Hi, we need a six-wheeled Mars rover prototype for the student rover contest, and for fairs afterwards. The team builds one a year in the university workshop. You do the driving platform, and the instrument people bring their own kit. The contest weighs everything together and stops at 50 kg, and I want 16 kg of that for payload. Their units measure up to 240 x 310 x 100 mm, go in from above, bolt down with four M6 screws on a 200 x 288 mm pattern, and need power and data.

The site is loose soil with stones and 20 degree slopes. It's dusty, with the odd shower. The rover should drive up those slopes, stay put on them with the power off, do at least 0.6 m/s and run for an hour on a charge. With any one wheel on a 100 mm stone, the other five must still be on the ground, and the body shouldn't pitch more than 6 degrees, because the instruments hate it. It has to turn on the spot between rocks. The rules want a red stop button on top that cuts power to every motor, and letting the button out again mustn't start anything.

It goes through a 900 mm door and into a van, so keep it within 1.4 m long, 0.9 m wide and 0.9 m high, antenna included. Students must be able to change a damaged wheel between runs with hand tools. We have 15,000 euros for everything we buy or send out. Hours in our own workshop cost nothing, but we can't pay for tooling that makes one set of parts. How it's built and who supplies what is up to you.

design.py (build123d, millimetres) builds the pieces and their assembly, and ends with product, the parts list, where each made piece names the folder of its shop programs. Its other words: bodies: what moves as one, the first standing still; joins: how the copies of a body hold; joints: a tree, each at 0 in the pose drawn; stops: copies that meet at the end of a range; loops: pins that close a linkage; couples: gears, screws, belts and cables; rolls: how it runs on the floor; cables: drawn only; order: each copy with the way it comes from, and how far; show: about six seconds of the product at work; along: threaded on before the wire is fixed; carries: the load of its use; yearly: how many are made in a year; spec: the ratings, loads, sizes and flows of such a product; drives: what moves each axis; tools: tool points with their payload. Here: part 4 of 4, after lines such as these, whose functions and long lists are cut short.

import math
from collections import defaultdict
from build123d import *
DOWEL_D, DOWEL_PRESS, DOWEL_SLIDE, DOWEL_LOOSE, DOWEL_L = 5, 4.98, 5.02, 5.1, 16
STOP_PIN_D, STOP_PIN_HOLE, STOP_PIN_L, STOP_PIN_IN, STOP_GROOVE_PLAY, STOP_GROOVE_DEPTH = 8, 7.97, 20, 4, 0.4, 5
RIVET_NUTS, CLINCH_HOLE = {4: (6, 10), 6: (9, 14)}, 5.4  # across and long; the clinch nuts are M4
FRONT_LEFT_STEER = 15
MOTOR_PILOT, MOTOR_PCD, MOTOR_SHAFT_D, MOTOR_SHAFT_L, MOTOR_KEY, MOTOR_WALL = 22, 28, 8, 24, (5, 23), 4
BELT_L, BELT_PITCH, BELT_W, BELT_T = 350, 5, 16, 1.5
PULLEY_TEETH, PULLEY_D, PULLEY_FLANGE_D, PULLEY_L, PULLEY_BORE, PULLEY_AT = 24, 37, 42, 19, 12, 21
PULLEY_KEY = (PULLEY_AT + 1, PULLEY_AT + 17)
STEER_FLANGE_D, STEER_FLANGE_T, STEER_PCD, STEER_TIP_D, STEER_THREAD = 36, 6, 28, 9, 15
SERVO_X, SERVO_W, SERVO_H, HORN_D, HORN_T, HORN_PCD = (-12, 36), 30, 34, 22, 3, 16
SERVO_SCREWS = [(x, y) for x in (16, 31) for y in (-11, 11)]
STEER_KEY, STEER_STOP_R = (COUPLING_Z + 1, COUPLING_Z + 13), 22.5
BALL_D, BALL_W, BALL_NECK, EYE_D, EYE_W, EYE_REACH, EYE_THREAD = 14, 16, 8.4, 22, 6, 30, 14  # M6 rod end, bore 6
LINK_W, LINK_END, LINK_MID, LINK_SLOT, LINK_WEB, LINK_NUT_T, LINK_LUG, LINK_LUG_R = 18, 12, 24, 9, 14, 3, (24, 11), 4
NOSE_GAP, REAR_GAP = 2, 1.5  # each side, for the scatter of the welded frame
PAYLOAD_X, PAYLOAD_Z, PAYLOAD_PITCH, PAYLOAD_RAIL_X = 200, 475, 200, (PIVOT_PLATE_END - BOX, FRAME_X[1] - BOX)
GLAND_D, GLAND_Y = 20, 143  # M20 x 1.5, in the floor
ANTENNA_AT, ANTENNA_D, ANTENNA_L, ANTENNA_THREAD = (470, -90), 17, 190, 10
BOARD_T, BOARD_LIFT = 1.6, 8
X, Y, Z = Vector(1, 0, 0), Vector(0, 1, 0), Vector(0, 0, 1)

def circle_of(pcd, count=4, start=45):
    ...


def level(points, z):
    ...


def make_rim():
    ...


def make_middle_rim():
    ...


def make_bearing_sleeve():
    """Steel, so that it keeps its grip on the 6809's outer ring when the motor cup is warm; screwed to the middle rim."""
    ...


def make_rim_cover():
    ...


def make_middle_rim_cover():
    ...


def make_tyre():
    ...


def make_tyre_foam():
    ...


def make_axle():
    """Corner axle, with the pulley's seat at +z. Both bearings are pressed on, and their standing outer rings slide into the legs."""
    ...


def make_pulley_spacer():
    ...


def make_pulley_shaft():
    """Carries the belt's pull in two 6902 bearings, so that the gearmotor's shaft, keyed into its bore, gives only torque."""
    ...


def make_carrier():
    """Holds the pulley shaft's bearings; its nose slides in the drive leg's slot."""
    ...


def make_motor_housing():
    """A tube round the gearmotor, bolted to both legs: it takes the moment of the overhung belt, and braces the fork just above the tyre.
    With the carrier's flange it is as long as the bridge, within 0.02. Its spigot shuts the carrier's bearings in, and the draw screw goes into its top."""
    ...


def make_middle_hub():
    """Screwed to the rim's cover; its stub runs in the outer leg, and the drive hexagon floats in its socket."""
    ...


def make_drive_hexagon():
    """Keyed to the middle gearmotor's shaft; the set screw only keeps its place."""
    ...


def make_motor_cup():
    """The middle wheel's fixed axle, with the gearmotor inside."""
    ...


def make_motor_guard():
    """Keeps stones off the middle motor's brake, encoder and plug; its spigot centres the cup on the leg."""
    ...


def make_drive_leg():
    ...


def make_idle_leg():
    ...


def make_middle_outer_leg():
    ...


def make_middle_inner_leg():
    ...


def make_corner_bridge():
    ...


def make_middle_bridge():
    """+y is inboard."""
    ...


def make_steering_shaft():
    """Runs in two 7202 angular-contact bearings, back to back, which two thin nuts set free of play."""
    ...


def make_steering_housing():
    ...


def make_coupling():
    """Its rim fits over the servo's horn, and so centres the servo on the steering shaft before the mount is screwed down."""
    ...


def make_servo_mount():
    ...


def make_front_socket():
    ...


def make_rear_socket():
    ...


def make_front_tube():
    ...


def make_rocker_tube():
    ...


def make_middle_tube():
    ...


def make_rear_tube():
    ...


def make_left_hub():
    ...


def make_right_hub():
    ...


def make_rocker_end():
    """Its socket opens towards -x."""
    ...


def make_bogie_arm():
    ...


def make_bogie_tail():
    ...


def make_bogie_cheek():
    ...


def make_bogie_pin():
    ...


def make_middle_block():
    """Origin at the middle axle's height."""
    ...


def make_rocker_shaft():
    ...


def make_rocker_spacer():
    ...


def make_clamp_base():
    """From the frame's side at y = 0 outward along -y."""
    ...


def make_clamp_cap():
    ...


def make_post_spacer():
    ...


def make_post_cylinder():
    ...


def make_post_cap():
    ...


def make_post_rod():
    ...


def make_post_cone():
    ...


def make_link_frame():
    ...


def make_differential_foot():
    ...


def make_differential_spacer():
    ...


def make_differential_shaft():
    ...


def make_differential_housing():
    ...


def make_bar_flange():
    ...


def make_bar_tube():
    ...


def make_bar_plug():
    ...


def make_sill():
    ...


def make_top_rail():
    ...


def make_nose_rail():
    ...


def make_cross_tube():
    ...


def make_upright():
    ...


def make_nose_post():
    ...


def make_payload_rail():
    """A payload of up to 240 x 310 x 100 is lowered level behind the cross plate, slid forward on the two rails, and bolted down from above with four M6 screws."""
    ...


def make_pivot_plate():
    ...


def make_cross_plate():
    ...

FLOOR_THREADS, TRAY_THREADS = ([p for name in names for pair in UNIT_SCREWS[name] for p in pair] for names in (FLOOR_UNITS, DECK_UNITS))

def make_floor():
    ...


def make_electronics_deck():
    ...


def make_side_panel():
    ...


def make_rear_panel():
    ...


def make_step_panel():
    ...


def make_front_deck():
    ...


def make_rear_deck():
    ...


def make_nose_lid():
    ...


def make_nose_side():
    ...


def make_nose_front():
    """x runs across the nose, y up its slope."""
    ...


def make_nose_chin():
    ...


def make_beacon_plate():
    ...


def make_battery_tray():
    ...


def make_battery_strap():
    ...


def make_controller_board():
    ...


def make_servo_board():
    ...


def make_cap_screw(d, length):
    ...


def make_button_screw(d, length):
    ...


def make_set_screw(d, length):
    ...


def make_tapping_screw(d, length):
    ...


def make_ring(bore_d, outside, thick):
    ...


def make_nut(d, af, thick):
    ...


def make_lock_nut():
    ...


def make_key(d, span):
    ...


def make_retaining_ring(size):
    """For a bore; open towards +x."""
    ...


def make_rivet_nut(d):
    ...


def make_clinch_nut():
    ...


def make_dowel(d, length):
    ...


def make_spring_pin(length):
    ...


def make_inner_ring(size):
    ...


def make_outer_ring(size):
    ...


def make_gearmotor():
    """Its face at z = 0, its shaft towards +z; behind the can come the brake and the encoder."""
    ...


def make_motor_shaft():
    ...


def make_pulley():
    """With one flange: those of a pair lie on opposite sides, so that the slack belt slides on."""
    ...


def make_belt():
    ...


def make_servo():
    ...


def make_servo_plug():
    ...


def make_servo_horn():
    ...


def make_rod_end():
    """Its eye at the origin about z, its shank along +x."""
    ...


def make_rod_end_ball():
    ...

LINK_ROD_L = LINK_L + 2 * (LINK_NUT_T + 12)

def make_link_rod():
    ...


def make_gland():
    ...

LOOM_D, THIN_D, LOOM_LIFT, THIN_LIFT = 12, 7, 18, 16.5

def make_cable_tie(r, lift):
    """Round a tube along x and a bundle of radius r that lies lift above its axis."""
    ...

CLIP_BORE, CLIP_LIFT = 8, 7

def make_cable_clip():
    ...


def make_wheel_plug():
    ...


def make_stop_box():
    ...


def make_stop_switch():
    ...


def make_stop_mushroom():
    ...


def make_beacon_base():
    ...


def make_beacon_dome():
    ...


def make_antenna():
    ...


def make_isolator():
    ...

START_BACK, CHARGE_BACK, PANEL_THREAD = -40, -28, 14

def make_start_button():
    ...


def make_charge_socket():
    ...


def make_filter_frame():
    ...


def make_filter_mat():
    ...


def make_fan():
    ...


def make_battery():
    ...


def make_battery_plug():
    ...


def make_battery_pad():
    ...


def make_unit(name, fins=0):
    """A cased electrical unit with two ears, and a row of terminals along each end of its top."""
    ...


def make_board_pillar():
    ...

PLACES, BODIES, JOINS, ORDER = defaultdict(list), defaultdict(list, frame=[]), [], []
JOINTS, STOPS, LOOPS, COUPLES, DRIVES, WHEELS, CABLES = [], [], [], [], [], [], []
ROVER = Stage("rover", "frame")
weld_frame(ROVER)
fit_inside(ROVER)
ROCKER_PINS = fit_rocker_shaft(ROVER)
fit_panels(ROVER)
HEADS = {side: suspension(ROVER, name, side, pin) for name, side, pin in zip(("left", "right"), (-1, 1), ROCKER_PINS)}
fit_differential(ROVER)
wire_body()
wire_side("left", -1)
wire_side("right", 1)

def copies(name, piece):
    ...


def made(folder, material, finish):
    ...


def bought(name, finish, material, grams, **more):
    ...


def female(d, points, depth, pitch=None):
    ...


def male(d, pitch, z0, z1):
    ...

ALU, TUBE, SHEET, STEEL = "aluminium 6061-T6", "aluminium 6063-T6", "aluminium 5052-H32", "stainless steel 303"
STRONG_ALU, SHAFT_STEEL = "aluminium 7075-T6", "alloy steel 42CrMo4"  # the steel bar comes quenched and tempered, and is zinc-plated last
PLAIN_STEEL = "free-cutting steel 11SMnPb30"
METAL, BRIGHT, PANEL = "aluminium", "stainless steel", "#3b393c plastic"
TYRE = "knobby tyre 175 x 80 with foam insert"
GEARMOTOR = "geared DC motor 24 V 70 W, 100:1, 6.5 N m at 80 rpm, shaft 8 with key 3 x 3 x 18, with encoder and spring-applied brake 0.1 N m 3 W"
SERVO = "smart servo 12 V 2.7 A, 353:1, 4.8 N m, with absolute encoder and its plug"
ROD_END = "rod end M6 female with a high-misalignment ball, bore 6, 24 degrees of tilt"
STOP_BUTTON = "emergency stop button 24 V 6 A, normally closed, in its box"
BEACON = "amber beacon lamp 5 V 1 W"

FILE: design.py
FILTER = "fan filter 80 with washable foam mat"
WHEEL_BEARING = "thin-section ball bearing 6901-2RS C3, 12 x 24 x 6"
PLUG = "keyed plug and socket, 12 poles, 13 A, on an adhesive base"
THIN_BEARING, ANGULAR_BEARING = "thin-section ball bearing 6809-2RS C3, 45 x 58 x 7", "angular-contact ball bearing 7202 B 2RS, 15 x 35 x 11"
PULLEY_BEARING = "thin-section ball bearing 6902-2RS, 15 x 28 x 7"
PIN_BEARING, ROCKER_BEARING = "deep-groove ball bearing 6001-2RS, 12 x 28 x 8", "deep-groove ball bearing 6004-2RS, 20 x 42 x 12"
STEERING = lambda front, rear: {"front left steering": front[0] - FRONT_LEFT_STEER, "front right steering": front[1], "rear left steering": rear[0], "rear right steering": rear[1]}

if __name__ == "__main__":
    assembly = Compound(children=[
        *copies("Sill", make_sill()),  # Sill
        *copies("Top rail", make_top_rail()),  # Top rail
        *copies("Nose rail", make_nose_rail()),  # Nose rail
        *copies("Cross tube", make_cross_tube()),  # Cross tube
        *copies("Upright", make_upright()),  # Upright
        *copies("Nose post", make_nose_post()),  # Nose post
        *copies("Payload rail", make_payload_rail()),  # Payload rail
        *copies("Bar tube", make_bar_tube()),  # Bar tube
        *copies("Front tube", make_front_tube()),  # Front tube
        *copies("Rocker tube", make_rocker_tube()),  # Rocker tube
        *copies("Middle tube", make_middle_tube()),  # Middle tube
        *copies("Rear tube", make_rear_tube()),  # Rear tube
        *copies("Pivot plate", make_pivot_plate()),  # Pivot plate
        *copies("Cross plate", make_cross_plate()),  # Cross plate
        *copies("Clamp base", make_clamp_base()),  # Clamp base
        *copies("Clamp cap", make_clamp_cap()),  # Clamp cap
        *copies("Left hub", make_left_hub()),  # Left hub
        *copies("Right hub", make_right_hub()),  # Right hub
        *copies("Rocker end", make_rocker_end()),  # Rocker end
        *copies("Bogie arm", make_bogie_arm()),  # Bogie arm
        *copies("Bogie tail", make_bogie_tail()),  # Bogie tail
        *copies("Bogie cheek", make_bogie_cheek()),  # Bogie cheek
        *copies("Middle block", make_middle_block()),  # Middle block
        *copies("Front socket", make_front_socket()),  # Front socket
        *copies("Rear socket", make_rear_socket()),  # Rear socket
        *copies("Steering housing", make_steering_housing()),  # Steering housing
        *copies("Coupling", make_coupling()),  # Coupling
        *copies("Corner bridge", make_corner_bridge()),  # Corner bridge
        *copies("Middle bridge", make_middle_bridge()),  # Middle bridge
        *copies("Motor cup", make_motor_cup()),  # Motor cup
        *copies("Motor guard", make_motor_guard()),  # Motor guard
        *copies("Carrier", make_carrier()),  # Carrier
        *copies("Motor housing", make_motor_housing()),  # Motor housing
        *copies("Pulley spacer", make_pulley_spacer()),  # Pulley spacer
        *copies("Rocker spacer", make_rocker_spacer()),  # Rocker spacer
        *copies("Differential spacer", make_differential_spacer()),  # Differential spacer
        *copies("Post cylinder", make_post_cylinder()),  # Post cylinder
        *copies("Post cap", make_post_cap()),  # Post cap
        *copies("Link frame", make_link_frame()),  # Link frame
        *copies("Differential foot", make_differential_foot()),  # Differential foot
        *copies("Differential housing", make_differential_housing()),  # Differential housing
        *copies("Bar flange", make_bar_flange()),  # Bar flange
        *copies("Bar plug", make_bar_plug()),  # Bar plug
        *copies("Floor", make_floor()),  # Floor
        *copies("Electronics deck", make_electronics_deck()),  # Electronics deck
        *copies("Battery tray", make_battery_tray()),  # Battery tray
        *copies("Battery strap", make_battery_strap()),  # Battery strap
        *copies("Rocker shaft", make_rocker_shaft()),  # Rocker shaft
        *copies("Drive leg", make_drive_leg()),  # Drive leg
        *copies("Idle leg", make_idle_leg()),  # Idle leg
        *copies("Middle outer leg", make_middle_outer_leg()),  # Middle outer leg
        *copies("Middle inner leg", make_middle_inner_leg()),  # Middle inner leg
        *copies("Axle", make_axle()),  # Axle
        *copies("Pulley shaft", make_pulley_shaft()),  # Pulley shaft
        *copies("Steering shaft", make_steering_shaft()),  # Steering shaft
        *copies("Post rod", make_post_rod()),  # Post rod
        *copies("Differential shaft", make_differential_shaft()),  # Differential shaft
        *copies("Middle hub", make_middle_hub()),  # Middle hub
        *copies("Bearing sleeve", make_bearing_sleeve()),  # Bearing sleeve
        *copies("Drive hexagon", make_drive_hexagon()),  # Drive hexagon
        *copies("Bogie pin", make_bogie_pin()),  # Bogie pin
        *copies("Post cone", make_post_cone()),  # Post cone
        *copies("Side panel", make_side_panel()),  # Side panel
        *copies("Rear panel", make_rear_panel()),  # Rear panel
        *copies("Step panel", make_step_panel()),  # Step panel
        *copies("Front deck", make_front_deck()),  # Front deck
        *copies("Rear deck", make_rear_deck()),  # Rear deck
        *copies("Nose lid", make_nose_lid()),  # Nose lid
        *copies("Nose side", make_nose_side()),  # Nose side
        *copies("Nose front", make_nose_front()),  # Nose front
        *copies("Nose chin", make_nose_chin()),  # Nose chin
        *copies("Rim", make_rim()),  # Rim
        *copies("Rim cover", make_rim_cover()),  # Rim cover
        *copies("Middle rim", make_middle_rim()),  # Middle rim
        *copies("Middle rim cover", make_middle_rim_cover()),  # Middle rim cover
        *copies("Servo mount", make_servo_mount()),  # Servo mount
        *copies("Post spacer", make_post_spacer()),  # Post spacer
        *copies("Beacon plate", make_beacon_plate()),  # Beacon plate
        *copies("Controller board", make_controller_board()),  # Controller board
        *copies("Servo board", make_servo_board()),  # Servo board
        *copies("Tyre", make_tyre()),  # Tyre
        *copies("Tyre foam", make_tyre_foam()),  # Tyre foam
        *copies("Gearmotor", make_gearmotor()),  # Gearmotor
        *copies("Gearmotor shaft", make_motor_shaft()),  # Gearmotor shaft
        *copies("Pulley", make_pulley()),  # Pulley
        *copies("Belt", make_belt()),  # Belt
        *copies("Servo", make_servo()),  # Servo
        *copies("Servo horn", make_servo_horn()),  # Servo horn
        *copies("Servo plug", make_servo_plug()),  # Servo plug
        *copies("Bearing 6901 outer ring", make_outer_ring("6901")),  # Bearing 6901 outer ring
        *copies("Bearing 6901 inner ring", make_inner_ring("6901")),  # Bearing 6901 inner ring
        *copies("Bearing 6902 outer ring", make_outer_ring("6902")),  # Bearing 6902 outer ring
        *copies("Bearing 6902 inner ring", make_inner_ring("6902")),  # Bearing 6902 inner ring
        *copies("Bearing 6809 outer ring", make_outer_ring("6809")),  # Bearing 6809 outer ring
        *copies("Bearing 6809 inner ring", make_inner_ring("6809")),  # Bearing 6809 inner ring
        *copies("Bearing 7202 outer ring", make_outer_ring("7202")),  # Bearing 7202 outer ring
        *copies("Bearing 7202 inner ring", make_inner_ring("7202")),  # Bearing 7202 inner ring
        *copies("Bearing 6001 outer ring", make_outer_ring("6001")),  # Bearing 6001 outer ring
        *copies("Bearing 6001 inner ring", make_inner_ring("6001")),  # Bearing 6001 inner ring
        *copies("Bearing 6004 outer ring", make_outer_ring("6004")),  # Bearing 6004 outer ring
        *copies("Bearing 6004 inner ring", make_inner_ring("6004")),  # Bearing 6004 inner ring
        *copies("Rod end", make_rod_end()),  # Rod end
        *copies("Rod end ball", make_rod_end_ball()),  # Rod end ball
        *copies("Link rod", make_link_rod()),  # Link rod
        *copies("Stop pin", make_dowel(STOP_PIN_D, STOP_PIN_L)),  # Stop pin
        *copies("Bogie stop pin", make_dowel(STOP_PIN_D, 16)),  # Bogie stop pin
        *copies("Steering stop pin", make_dowel(DOWEL_D, STOP_PIN_L)),  # Steering stop pin
        *copies("Dowel 5x16", make_dowel(DOWEL_D, DOWEL_L)),  # Dowel 5x16
        *copies("Key 3x3x12", make_key(STEER_TIP_D, STEER_KEY)),  # Key 3x3x12
        *copies("Key 4x4x16", make_key(PULLEY_BORE, PULLEY_KEY)),  # Key 4x4x16
        *copies("Rivet nut", make_rivet_nut(4)),  # Rivet nut
        *copies("Payload nut", make_rivet_nut(6)),  # Payload nut
        *copies("Clinch nut", make_clinch_nut()),  # Clinch nut
        *copies("Cable clip", make_cable_clip()),  # Cable clip
        *copies("Battery pad", make_battery_pad()),  # Battery pad
        *copies("Spring pin 5x32", make_spring_pin(32)),  # Spring pin 5x32
        *copies("Spring pin 5x40", make_spring_pin(40)),  # Spring pin 5x40
        *copies("Spring pin 5x45", make_spring_pin(45)),  # Spring pin 5x45
        *copies("Retaining ring 28", make_retaining_ring("6001")),  # Retaining ring 28
        *copies("Retaining ring 35", make_retaining_ring("7202")),  # Retaining ring 35
        *copies("Retaining ring 42", make_retaining_ring("6004")),  # Retaining ring 42
        *copies("Thick washer 5", make_ring(5.3, 15, 2)),  # Thick washer 5
        *copies("Thick washer 8", make_ring(8.4, 21, 4)),  # Thick washer 8
        *copies("Shim ring", make_ring(12.1, 16, 1)),  # Shim ring
        *copies("Support ring 12", make_ring(12.2, 20, 2)),  # Support ring 12
        *copies("Nose shim", make_ring(4.3, 12, NOSE_GAP)),  # Nose shim
        *copies("Washer 8", make_ring(8.4, 16, 1.6)),  # Washer 8
        *copies("Large washer 8", make_ring(8.4, 24, 2)),  # Large washer 8
        *copies("Lock nut M8", make_lock_nut()),  # Lock nut M8
        *copies("Thin nut M6", make_nut(6, 10, LINK_NUT_T)),  # Thin nut M6
        *copies("Thin nut M12", make_nut(12, 18, 6)),  # Thin nut M12
        *copies("Button screw M3x6", make_button_screw(3, 6)),  # Button screw M3x6
        *copies("Button screw M3x10", make_button_screw(3, 10)),  # Button screw M3x10
        *copies("Button screw M4x10", make_button_screw(4, 10)),  # Button screw M4x10
        *copies("Button screw M4x12", make_button_screw(4, 12)),  # Button screw M4x12
        *copies("Button screw M4x16", make_button_screw(4, 16)),  # Button screw M4x16
        *copies("Button screw M4x20", make_button_screw(4, 20)),  # Button screw M4x20
        *copies("Button screw M4x25", make_button_screw(4, 25)),  # Button screw M4x25
        *copies("Button screw M5x12", make_button_screw(5, 12)),  # Button screw M5x12
        *copies("Button screw M5x16", make_button_screw(5, 16)),  # Button screw M5x16
        *copies("Button screw M5x25", make_button_screw(5, 25)),  # Button screw M5x25
        *copies("Button screw M8x12", make_button_screw(8, 12)),  # Button screw M8x12
        *copies("Button screw M8x16", make_button_screw(8, 16)),  # Button screw M8x16
        *copies("Cap screw M2x18", make_cap_screw(2, 18)),  # Cap screw M2x18
        *copies("Cap screw M2.5x16", make_cap_screw(2.5, 16)),  # Cap screw M2.5x16
        *copies("Cap screw M3x10", make_cap_screw(3, 10)),  # Cap screw M3x10
        *copies("Cap screw M3x16", make_cap_screw(3, 16)),  # Cap screw M3x16
        *copies("Cap screw M3x20", make_cap_screw(3, 20)),  # Cap screw M3x20
        *copies("Cap screw M4x16", make_cap_screw(4, 16)),  # Cap screw M4x16
        *copies("Cap screw M4x55", make_cap_screw(4, 55)),  # Cap screw M4x55
        *copies("Cap screw M5x20", make_cap_screw(5, 20)),  # Cap screw M5x20
        *copies("Cap screw M5x30", make_cap_screw(5, 30)),  # Cap screw M5x30
        *copies("Cap screw M5x80", make_cap_screw(5, 80)),  # Cap screw M5x80
        *copies("Cap screw M6x20", make_cap_screw(6, 20)),  # Cap screw M6x20
        *copies("Cap screw M6x25", make_cap_screw(6, 25)),  # Cap screw M6x25
        *copies("Cap screw M6x30", make_cap_screw(6, 30)),  # Cap screw M6x30
        *copies("Cap screw M6x45", make_cap_screw(6, 45)),  # Cap screw M6x45
        *copies("Panel screw M4x12", make_button_screw(4, 12)),  # Panel screw M4x12
        *copies("Panel screw M4x16", make_button_screw(4, 16)),  # Panel screw M4x16
        *copies("Set screw M3x4", make_set_screw(3, 4)),  # Set screw M3x4
        *copies("Set screw M4x6", make_set_screw(4, 6)),  # Set screw M4x6
        *copies("Tapping screw 3.5x16", make_tapping_screw(3.5, 16)),  # Tapping screw 3.5x16
        *copies("Tapping screw 4.2x16", make_tapping_screw(4.2, 16)),  # Tapping screw 4.2x16
        *copies("Gland", make_gland()),  # Gland
        *copies("Gland nut", make_nut(GLAND_D, 24, 5)),  # Gland nut
        *copies("Panel nut", make_nut(22, 27, 5)),  # Panel nut
        *copies("Antenna nut", make_nut(ANTENNA_THREAD, 14, 3)),  # Antenna nut
        *copies("Loom tie", make_cable_tie(LOOM_D + 0.3, LOOM_LIFT)),  # Loom tie
        *copies("White loom tie", make_cable_tie(LOOM_D + 0.3, LOOM_LIFT)),  # White loom tie
        *copies("Cable tie", make_cable_tie(THIN_D / 2 + 0.5, THIN_LIFT)),  # Cable tie
        *copies("Wheel plug", make_wheel_plug()),  # Wheel plug
        *copies("Payload plug", make_wheel_plug()),  # Payload plug
        *copies("Deck plug", make_wheel_plug()),  # Deck plug
        *copies("Stop box", make_stop_box()),  # Stop box
        *copies("Stop switch", make_stop_switch()),  # Stop switch
        *copies("Stop mushroom", make_stop_mushroom()),  # Stop mushroom
        *copies("Beacon base", make_beacon_base()),  # Beacon base
        *copies("Beacon dome", make_beacon_dome()),  # Beacon dome
        *copies("Antenna", make_antenna()),  # Antenna
        *copies("Isolator", make_isolator()),  # Isolator
        *copies("Start button", make_start_button()),  # Start button
        *copies("Charge socket", make_charge_socket()),  # Charge socket
        *copies("Fan", make_fan()),  # Fan
        *copies("Filter frame", make_filter_frame()),  # Filter frame
        *copies("Filter mat", make_filter_mat()),  # Filter mat
        *copies("Battery", make_battery()),  # Battery
        *copies("Battery plug", make_battery_plug()),  # Battery plug
        *copies("Motor driver", make_unit("Motor driver", 7)),  # Motor driver
        *copies("Shunt regulator", make_unit("Shunt regulator", 7)),  # Shunt regulator
        *copies("Main fuse", make_unit("Main fuse")),  # Main fuse
        *copies("Charge fuse", make_unit("Charge fuse")),  # Charge fuse
        *copies("Control fuses", make_unit("Control fuses")),  # Control fuses
        *copies("Contactor", make_unit("Contactor")),  # Contactor
        *copies("Fuse block", make_unit("Fuse block")),  # Fuse block
        *copies("Servo converter", make_unit("Servo converter", 8)),  # Servo converter
        *copies("Logic converter", make_unit("Logic converter", 5)),  # Logic converter
        *copies("Computer", make_unit("Computer", 10)),  # Computer
        *copies("Radio", make_unit("Radio")),  # Radio
        *copies("Navigation unit", make_unit("Navigation unit")),  # Navigation unit
        *copies("Board pillar", make_board_pillar()),  # Board pillar
    ])

product = {
    "name": "Six-wheel Mars rover prototype",
    "yearly": 1,
    "pieces": {
        "Sill": made("sill", TUBE, METAL),
        "Top rail": made("top_rail", TUBE, METAL),
        "Nose rail": made("nose_rail", TUBE, METAL),
        "Cross tube": made("cross_tube", TUBE, METAL),
        "Upright": made("upright", TUBE, METAL),
        "Nose post": made("nose_post", TUBE, METAL),
        "Payload rail": made("payload_rail", TUBE, METAL),
        "Bar tube": made("bar_tube", TUBE, METAL),
        "Front tube": made("front_tube", ALU, METAL),
        "Rocker tube": made("rocker_tube", ALU, METAL),
        "Middle tube": made("middle_tube", ALU, METAL),
        "Rear tube": made("rear_tube", ALU, METAL),
        "Pivot plate": made("pivot_plate", ALU, METAL),
        "Cross plate": made("cross_plate", ALU, METAL),
        "Clamp base": made("clamp_base", ALU, METAL),
        "Clamp cap": made("clamp_cap", ALU, METAL),
        "Left hub": made("left_hub", ALU, METAL),
        "Right hub": made("right_hub", ALU, METAL),
        "Rocker end": made("rocker_end", ALU, METAL),
        "Bogie arm": made("bogie_arm", ALU, METAL),
        "Bogie tail": made("bogie_tail", ALU, METAL),
        "Bogie cheek": made("bogie_cheek", ALU, METAL),
        "Middle block": made("middle_block", ALU, METAL),
        "Front socket": made("front_socket", ALU, METAL),
        "Rear socket": made("rear_socket", ALU, METAL),
        "Steering housing": made("steering_housing", ALU, METAL),
        "Coupling": made("coupling", ALU, METAL),
        "Corner bridge": made("corner_bridge", ALU, METAL),
        "Middle bridge": made("middle_bridge", ALU, METAL),
        "Motor cup": made("motor_cup", ALU, METAL),
        "Motor guard": made("motor_guard", ALU, METAL),
        "Carrier": made("carrier", ALU, METAL),
        "Motor housing": made("motor_housing", ALU, METAL),
        "Pulley spacer": made("pulley_spacer", ALU, METAL),
        "Rocker spacer": made("rocker_spacer", ALU, METAL),
        "Differential spacer": made("differential_spacer", ALU, METAL),
        "Post cylinder": made("post_cylinder", ALU, METAL),
        "Post cap": made("post_cap", ALU, METAL),
        "Link frame": made("link_frame", ALU, METAL),
        "Differential foot": made("differential_foot", ALU, METAL),
        "Differential housing": made("differential_housing", ALU, METAL),
        "Bar flange": made("bar_flange", ALU, METAL),
        "Bar plug": made("bar_plug", ALU, METAL),
        "Floor": made("floor", SHEET, METAL),
        "Electronics deck": made("electronics_deck", SHEET, METAL),
        "Battery tray": made("battery_tray", SHEET, METAL),
        "Battery strap": made("battery_strap", SHEET, METAL),
        "Rocker shaft": made("rocker_shaft", STRONG_ALU, METAL),
        "Drive leg": made("drive_leg", STRONG_ALU, METAL),
        "Idle leg": made("idle_leg", STRONG_ALU, METAL),
        "Middle outer leg": made("middle_outer_leg", STRONG_ALU, METAL),
        "Middle inner leg": made("middle_inner_leg", STRONG_ALU, METAL),
        "Axle": made("axle", SHAFT_STEEL, "zinc steel"),
        "Pulley shaft": made("pulley_shaft", SHAFT_STEEL, "zinc steel"),
        "Steering shaft": made("steering_shaft", SHAFT_STEEL, "zinc steel"),
        "Post rod": made("post_rod", SHAFT_STEEL, "zinc steel"),
        "Differential shaft": made("differential_shaft", SHAFT_STEEL, "zinc steel"),
        "Middle hub": made("middle_hub", STRONG_ALU, METAL),
        "Bearing sleeve": made("bearing_sleeve", PLAIN_STEEL, "zinc steel"),
        "Drive hexagon": made("drive_hexagon", STEEL, BRIGHT),
        "Bogie pin": made("bogie_pin", STEEL, BRIGHT),
        "Post cone": made("post_cone", STEEL, BRIGHT),
        "Side panel": made("side_panel", "acrylic", PANEL),
        "Rear panel": made("rear_panel", "acrylic", PANEL),
        "Step panel": made("step_panel", "acrylic", PANEL),
        "Front deck": made("front_deck", "acrylic", PANEL),
        "Rear deck": made("rear_deck", "acrylic", PANEL),
        "Nose lid": made("nose_lid", "acrylic", PANEL),
        "Nose side": made("nose_side", "acrylic", PANEL),
        "Nose front": made("nose_front", "acrylic", PANEL),
        "Nose chin": made("nose_chin", "acrylic", PANEL),
        "Rim": made("rim", "PETG", "#c2386e plastic"),
        "Rim cover": made("rim_cover", "PETG", "#c2386e plastic"),
        "Middle rim": made("middle_rim", "PETG", "#d8d8d8 plastic"),
        "Middle rim cover": made("middle_rim_cover", "PETG", "#d8d8d8 plastic"),
        "Servo mount": made("servo_mount", "PETG", "#f2b90f plastic"),
        "Post spacer": made("post_spacer", "PETG", "#f2b90f plastic"),
        "Beacon plate": made("beacon_plate", "PETG", "#7f93d6 plastic"),
        "Controller board": made("controller_board", "FR4", "green plastic"),
        "Servo board": made("servo_board", "FR4", "green plastic"),
        "Tyre": bought(TYRE, "black rubber", "rubber NR", 350),
        "Tyre foam": bought(TYRE, "grey foam", "foam", 40),
        "Gearmotor": bought(GEARMOTOR, "steel", "steel", 620, threads=female(3, level(circle_of(MOTOR_PCD), 0), -Z * 7)),
        "Gearmotor shaft": bought(GEARMOTOR, "steel", "steel", 15),
        "Pulley": bought(f"timing pulley AT5, {PULLEY_TEETH} teeth, one flange, bore {PULLEY_BORE} with keyway 4", METAL, ALU, 48),
        "Belt": bought(f"timing belt {BELT_W} AT5-{BELT_L}", "#8a7d3c rubber", "TPU", 19),
        "Servo": bought(SERVO, "black plastic", "PA6-GF30", 80, threads=female(2.5, level(SERVO_SCREWS, 0), Z * 8)),
        "Servo horn": bought(SERVO, METAL, ALU, 5, threads=female(2, level(circle_of(HORN_PCD), -HORN_T), Z * 2.8)),
        "Servo plug": bought(SERVO, "white plastic", "PA6", 0.3),
        "Bearing 6901 outer ring": bought(WHEEL_BEARING, "steel", "bearing steel 100Cr6", 7.5),
        "Bearing 6901 inner ring": bought(WHEEL_BEARING, "steel", "bearing steel 100Cr6", 3.5),
        "Bearing 6902 outer ring": bought(PULLEY_BEARING, "steel", "bearing steel 100Cr6", 11),
        "Bearing 6902 inner ring": bought(PULLEY_BEARING, "steel", "bearing steel 100Cr6", 5),
        "Bearing 6809 outer ring": bought(THIN_BEARING, "steel", "bearing steel 100Cr6", 26),
        "Bearing 6809 inner ring": bought(THIN_BEARING, "steel", "bearing steel 100Cr6", 14),
        "Bearing 7202 outer ring": bought(ANGULAR_BEARING, "steel", "bearing steel 100Cr6", 30),
        "Bearing 7202 inner ring": bought(ANGULAR_BEARING, "steel", "bearing steel 100Cr6", 15),
        "Bearing 6001 outer ring": bought(PIN_BEARING, "steel", "bearing steel 100Cr6", 15),
        "Bearing 6001 inner ring": bought(PIN_BEARING, "steel", "bearing steel 100Cr6", 7),
        "Bearing 6004 outer ring": bought(ROCKER_BEARING, "steel", "bearing steel 100Cr6", 46),
        "Bearing 6004 inner ring": bought(ROCKER_BEARING, "steel", "bearing steel 100Cr6", 23),
        "Rod end": bought(ROD_END, "zinc steel", "steel", 20, threads=female(6, [X * EYE_REACH], -X * EYE_THREAD)),
        "Rod end ball": bought(ROD_END, BRIGHT, "steel", 9),
        "Link rod": {"bought": f"ROD M6x{LINK_ROD_L}", "finish": "blackened steel"},
        "Stop pin": bought("hardened dowel pin ISO 8734 8 x 20", "steel", "bearing steel 100Cr6", 8),
        "Bogie stop pin": bought("hardened dowel pin ISO 8734 8 x 16", "steel", "bearing steel 100Cr6", 6),
        "Steering stop pin": bought("hardened dowel pin ISO 8734 5 x 20", "steel", "bearing steel 100Cr6", 3),
        "Dowel 5x16": {"bought": "ISO2338 5x16"},
        "Key 3x3x12": bought("parallel key DIN 6885 A 3 x 3 x 12", "steel", "steel C45", 0.8),
        "Key 4x4x16": bought("parallel key DIN 6885 A 4 x 4 x 16", "steel", "steel C45", 1.9),
        "Rivet nut": bought("blind rivet nut M4, knurled, small countersunk head", "zinc steel", "steel", 1.2, threads=female(4, [-Z * 3], -Z * (RIVET_NUTS[4][1] - 3))),
        "Payload nut": bought("blind rivet nut M6, knurled, small countersunk head", "zinc steel", "steel", 3.6, threads=female(6, [-Z * 3], -Z * (RIVET_NUTS[6][1] - 3))),
        "Clinch nut": {"bought": "CLINCH M4"},

        "Cable clip": bought(f"adhesive cable clip for {CLIP_BORE} mm", "black plastic", "PA6", 1),
        "Battery pad": bought("EPDM foam tape 24 x 4", "black foam", "foam", 3),
        "Spring pin 5x32": bought("slotted spring pin ISO 8752 5 x 32", "blackened steel", "spring steel", 3),
        "Spring pin 5x40": bought("slotted spring pin ISO 8752 5 x 40", "blackened steel", "spring steel", 4),
        "Spring pin 5x45": bought("slotted spring pin ISO 8752 5 x 45", "blackened steel", "spring steel", 4.5),
        "Retaining ring 28": bought("circlip DIN 472 28, internal retaining ring", "blackened steel", "spring steel", 2, flexible=True),
        "Retaining ring 35": bought("circlip DIN 472 35, internal retaining ring", "blackened steel", "spring steel", 3.5, flexible=True),
        "Retaining ring 42": bought("circlip DIN 472 42, internal retaining ring", "blackened steel", "spring steel", 5, flexible=True),
        "Thick washer 5": bought("thick washer DIN 7349 M5", "steel", "steel", 2.4),
        "Thick washer 8": bought("thick washer DIN 7349 M8", "steel", "steel", 9),
        "Shim ring": bought("shim ring 12 x 16 x 1", "steel", "steel", 0.7),
        "Support ring 12": bought("support ring 12 x 20 x 2", "steel", "steel", 3),
        "Nose shim": bought("nylon spacer washer 4.3 x 12 x 2", "black plastic", "PA6", 0.2),
        "Washer 8": {"bought": "ISO7089 M8"},
        "Large washer 8": bought("large washer ISO 7093 M8", "steel", "steel", 6),
        "Lock nut M8": {"bought": "ISO7040 M8"},
        "Thin nut M6": {"bought": "ISO4035 M6", "finish": "blackened steel"},
        "Thin nut M12": {"bought": "ISO4035 M12"},
        "Button screw M3x6": {"bought": "ISO7380 M3x6", "finish": "stainless steel"},
        "Button screw M3x10": {"bought": "ISO7380 M3x10", "finish": "stainless steel"},
        "Button screw M4x10": {"bought": "ISO7380 M4x10", "finish": "stainless steel"},
        "Button screw M4x12": {"bought": "ISO7380 M4x12", "finish": "stainless steel"},
        "Button screw M4x16": {"bought": "ISO7380 M4x16", "finish": "stainless steel"},
        "Button screw M4x20": {"bought": "ISO7380 M4x20", "finish": "stainless steel"},
        "Button screw M4x25": {"bought": "ISO7380 M4x25", "finish": "stainless steel"},
        "Button screw M5x12": {"bought": "ISO7380 M5x12", "finish": "stainless steel"},
        "Button screw M5x16": {"bought": "ISO7380 M5x16", "finish": "stainless steel"},
        "Button screw M5x25": {"bought": "ISO7380 M5x25", "finish": "stainless steel"},
        "Button screw M8x12": {"bought": "ISO7380 M8x12", "finish": "stainless steel"},
        "Button screw M8x16": {"bought": "ISO7380 M8x16", "finish": "stainless steel"},
        "Cap screw M2x18": {"bought": "ISO4762 M2x18", "finish": "blackened steel"},
        "Cap screw M2.5x16": {"bought": "ISO4762 M2.5x16", "finish": "blackened steel"},
        "Cap screw M3x10": {"bought": "ISO4762 M3x10", "finish": "blackened steel"},
        "Cap screw M3x16": {"bought": "ISO4762 M3x16", "finish": "stainless steel"},
        "Cap screw M3x20": {"bought": "ISO4762 M3x20", "finish": "stainless steel"},
        "Cap screw M4x16": {"bought": "ISO4762 M4x16", "finish": "blackened steel"},
        "Cap screw M4x55": {"bought": "ISO4762 M4x55", "finish": "blackened steel"},
        "Cap screw M5x20": {"bought": "ISO4762 M5x20", "finish": "blackened steel"},
        "Cap screw M5x30": {"bought": "ISO4762 M5x30", "finish": "stainless steel"},
        "Cap screw M5x80": {"bought": "ISO4762 M5x80", "finish": "stainless steel"},
        "Cap screw M6x20": {"bought": "ISO4762 M6x20", "finish": "blackened steel"},
        "Cap screw M6x25": {"bought": "ISO4762 M6x25", "finish": "blackened steel"},
        "Cap screw M6x30": {"bought": "ISO4762 M6x30", "finish": "stainless steel"},
        "Cap screw M6x45": {"bought": "ISO4762 M6x45", "finish": "stainless steel"},
        "Panel screw M4x12": {"bought": "ISO7380 M4x12", "finish": "blackened steel"},
        "Panel screw M4x16": {"bought": "ISO7380 M4x16", "finish": "blackened steel"},
        "Set screw M3x4": {"bought": "ISO4026 M3x4"},
        "Set screw M4x6": {"bought": "ISO4026 M4x6"},
        "Tapping screw 3.5x16": {"bought": "TAPPING 3.5x16"},
        "Tapping screw 4.2x16": {"bought": "TAPPING 4.2x16"},
        "Gland": bought("cable gland M20 x 1.5, with a one-hole or three-hole insert", "black plastic", "PA6", 9, threads=male(GLAND_D, 1.5, 0, -10)),
        "Gland nut": bought("gland lock nut M20 x 1.5", "black plastic", "PA6", 2, threads=female(GLAND_D, [(0, 0, 0)], Z * 5, 1.5)),
        "Panel nut": bought("panel nut M22 x 1", "black plastic", "PA6", 2, threads=female(22, [(0, 0, 0)], Z * 5, 1)),
        "Antenna nut": bought("panel nut M10 x 0.75", "brass", "brass C360", 2, threads=female(ANTENNA_THREAD, [(0, 0, 0)], Z * 3, 0.75)),
        "Loom tie": bought("cable tie 4 x 200, black", "black plastic", "PA6", 1),
        "White loom tie": bought("cable tie 4 x 200, natural", "white plastic", "PA6", 1),
        "Cable tie": bought("cable tie 4 x 150, black", "black plastic", "PA6", 1),
        "Wheel plug": bought(PLUG, "white plastic", "PA6", 8),
        "Payload plug": bought(PLUG, "white plastic", "PA6", 8),
        "Deck plug": bought(PLUG, "white plastic", "PA6", 8),
        "Stop box": bought(STOP_BUTTON, "#c4c8cc plastic", "ABS", 40),
        "Stop switch": bought(STOP_BUTTON, "#35383c plastic", "PA6", 40),
        "Stop mushroom": bought(STOP_BUTTON, "#e8382c plastic", "PA6", 12),
        "Beacon base": bought(BEACON, "black plastic", "ABS", 30, threads=male(22, 1, 0, -22)),
        "Beacon dome": bought(BEACON, "#ff8a0a plastic", "PC", 10),
        "Antenna": bought("rod antenna 2.4 GHz 5 dBi, bulkhead mount", "#d4d4cc plastic", "PVC", 70, threads=male(ANTENNA_THREAD, 0.75, 0, -22)),
        "Isolator": bought("battery isolator switch 48 V 100 A", "red plastic", "PA6-GF30", 110, threads=male(22, 1, 0, 12)),
        "Start button": bought("push button 22 mm, 24 V 3 A, normally open, flush", "green plastic", "PA6", 30, threads=male(22, 1, 0, -PANEL_THREAD)),
        "Charge socket": bought("keyed panel socket, 2 poles, 30 V 10 A, touch-proof, with dust cap", "black plastic", "PA6", 25, threads=male(22, 1, 0, -PANEL_THREAD)),
        "Fan": bought("fan 80 x 25, 12 V 2 W", "black plastic", "PBT-GF30", 80),
        "Filter frame": bought(FILTER, "black plastic", "ABS", 17),
        "Filter mat": bought(FILTER, "grey foam", "foam", 1),
        "Battery": bought("LiFePO4 battery 25.6 V 9.6 Ah 40 A with protection board, thermistor and keyed socket", "#2456b0 plastic", "ABS", 2800),
        "Battery plug": bought("keyed battery plug, 2 poles, 60 A, touch-proof", "yellow plastic", "PA6", 15),
        "Motor driver": bought("two-channel motor driver 24 V (36 V at most) 2 x 12 A, limited to 5.5 A, with encoder inputs and two protected brake outputs on a supply terminal of their own",
                               "#b02020 paint", ALU, 110),
        "Shunt regulator": bought("shunt regulator that cuts in at 30 V, with its braking resistor of 2.2 ohm 100 W in a finned case", "aluminium", ALU, 150),
        "Main fuse": bought("fuse holder with 40 A fuse", "black plastic", "PA6", 45),
        "Charge fuse": bought("fuse holder with 10 A fuse", "black plastic", "PA6", 25),
        "Control fuses": bought("fuse block, 3 blade fuses of 3, 2 and 1 A", "black plastic", "PA6", 55),
        "Contactor": bought("contactor 50 A with a normally open auxiliary contact of 3 A, coil 24 V 2 W with suppressor diode", "#404040 plastic", "PA6", 170),
        "Fuse block": bought("fuse block with minus bar, 6 blade fuses of 15, 15, 15, 15, 10 and 7.5 A", "black plastic", "PA6", 130),
        "Servo converter": bought("DC-DC converter 24 V (36 V at most) to 12 V 15 A", "aluminium", ALU, 230),
        "Logic converter": bought("DC-DC converter 24 V (36 V at most) to 5 V 5 A", "aluminium", ALU, 70),
        "Computer": bought("single-board computer 5 V 8 W in a finned case", "#303030 paint", ALU, 160),
        "Radio": bought("radio modem 2.4 GHz 5 V 2 W", "white plastic", "ABS", 90),
        "Navigation unit": bought("satellite receiver with inertial sensor, USB, 5 V 0.5 W", "#d06010 plastic", "ABS", 30),
        "Board pillar": bought("hexagon pillar M3 x 8, male and female", "brass", "brass C360", 2, threads=male(3, 0.5, 0, -5) + female(3, [Z * BOARD_LIFT], -Z * 6)),
    },
    "bodies": dict(BODIES),
    "joins": JOINS,
    "joints": JOINTS,
    "stops": STOPS,
    "loops": LOOPS,
    "couples": COUPLES,
    "drives": DRIVES,
    "rolls": {"along": [-1, 0, 0], "wheels": WHEELS},
    # Rails
    #   battery, 25.6 V 40 A: keyed plug - main fuse 40 A, beside the battery - isolator - contactor, in 6 mm2; the minus returns from the fuse block's bar
    #   charging, 29.2 V 5 A: socket on the rear panel - charge fuse 10 A - the isolator's battery side, so that it charges switched off
    #   drives, 25.6 V 40 A peak: contactor - fuse block - three motor drivers (15 A each, for 2 x 5.5 A), servo converter (10 A), payload plug (7.5 A), shunt regulator (15 A)
    #     the shunt regulator holds this rail at 30 V when the motors feed back and the battery is full or cut off: it takes 400 W briefly and 100 W for good, where 20 degrees downhill give 60 W
    #   12 V 15 A: servo converter - servo board - a fuse of 3 A for each servo (2.7 A at stall, 10.8 A for all four)
    #     and a resettable fuse of 0.5 A for the fan (0.17 A): its 12 V runs along the bus cable to the fan's plug on the controller board, apart from that board's 5 V
    #   control, 25.6 V: isolator - control fuses - logic converter (3 A), stop circuit and brakes (2 A), battery sense (1 A); it stays on when the contactor drops
    #   brakes, 25.6 V 0.7 A: the contactor's coil terminal, behind the stop button - the brake supply terminal of each driver; the drive rail can't feed it
    #   5 V 5 A, 2.4 A drawn: logic converter - computer, radio, and controller board (resettable fuse 1.1 A) with beacon; the navigation unit by USB
    # Wheel motors, their brakes and their encoders, each on one channel of a driver and its brake output
    #   each motor has a red and a black lead of 1.5 mm2 (2.9 A, 5.5 A peak, behind a 15 A fuse); brake (0.12 A) and encoder share a cable of 6 x 0.14 mm2
    #   front: outer motor driver of that side, channel 1 - the three in a thick loom, through a floor gland - wheel plug - loop to the motor
    #   middle: the same driver, channel 2 - the three through a floor gland of their own - clip on the inner leg - motor
    #   rear: centre motor driver, one channel a side - the three in a thick loom, through a floor gland - wheel plug - loop to the motor
    #   the rear channels are limited to the rated 6.5 N m while the middle wheels run light, since more would lift the bogie's front
    #   the brakes close by their springs whenever the stop circuit opens or a driver drops its output: 10 N m a wheel, where a slope of 20 degrees asks 2.7
    # Steering servos, each with its own encoder: servo board - thin cable (front) or second thick loom (rear) - wheel plug - black lead
    # Stop circuit: 2 A fuse - deck plug - stop button (normally closed) - start button, with the contactor's holding contact across it - coil and brakes - minus bar
    #   the stop cuts the brakes' feed, the drive rail and the 12 V rail without any software; releasing it starts nothing until the start button is pressed
    # Controller board: a serial cable to each motor driver, to the servo board and to the computer, each through a series resistor;
    #   it senses the battery and the contactor's coil, clears all commands when that drops, and switches the beacon by its transistor
    # Radio, navigation unit and payload plug: a data cable each to the computer; a coaxial cable from the radio to the antenna
    "cables": CABLES,
    "order": ORDER + ROVER.steps,
    "tools": [{"on": "Payload rail-1", "at": [PAYLOAD_X, 0, PAYLOAD_Z], "payload_kg": 16}],
    "carries": [{"on": ["Payload rail-1", "Payload rail-2"], "newtons": 160}],
    "spec": {"grams": 34000, "volts": 25.6, "watts": 205, "run_hours": 1},
    "show": [
        {"move": STEERING((0, 0), (0, 0)), "seconds": 0.5},
        {"move": {"roll": 500}, "seconds": 1.5},
        {"move": STEERING((31, 21), (-30, -20)), "seconds": 1},
        {"move": STEERING((-65, 65), (64, -64)), "seconds": 1.4},
        {"move": STEERING((0, 0), (0, 0)), "seconds": 1},
        {"move": {"roll": 0}, "seconds": 1.3},
    ],
}
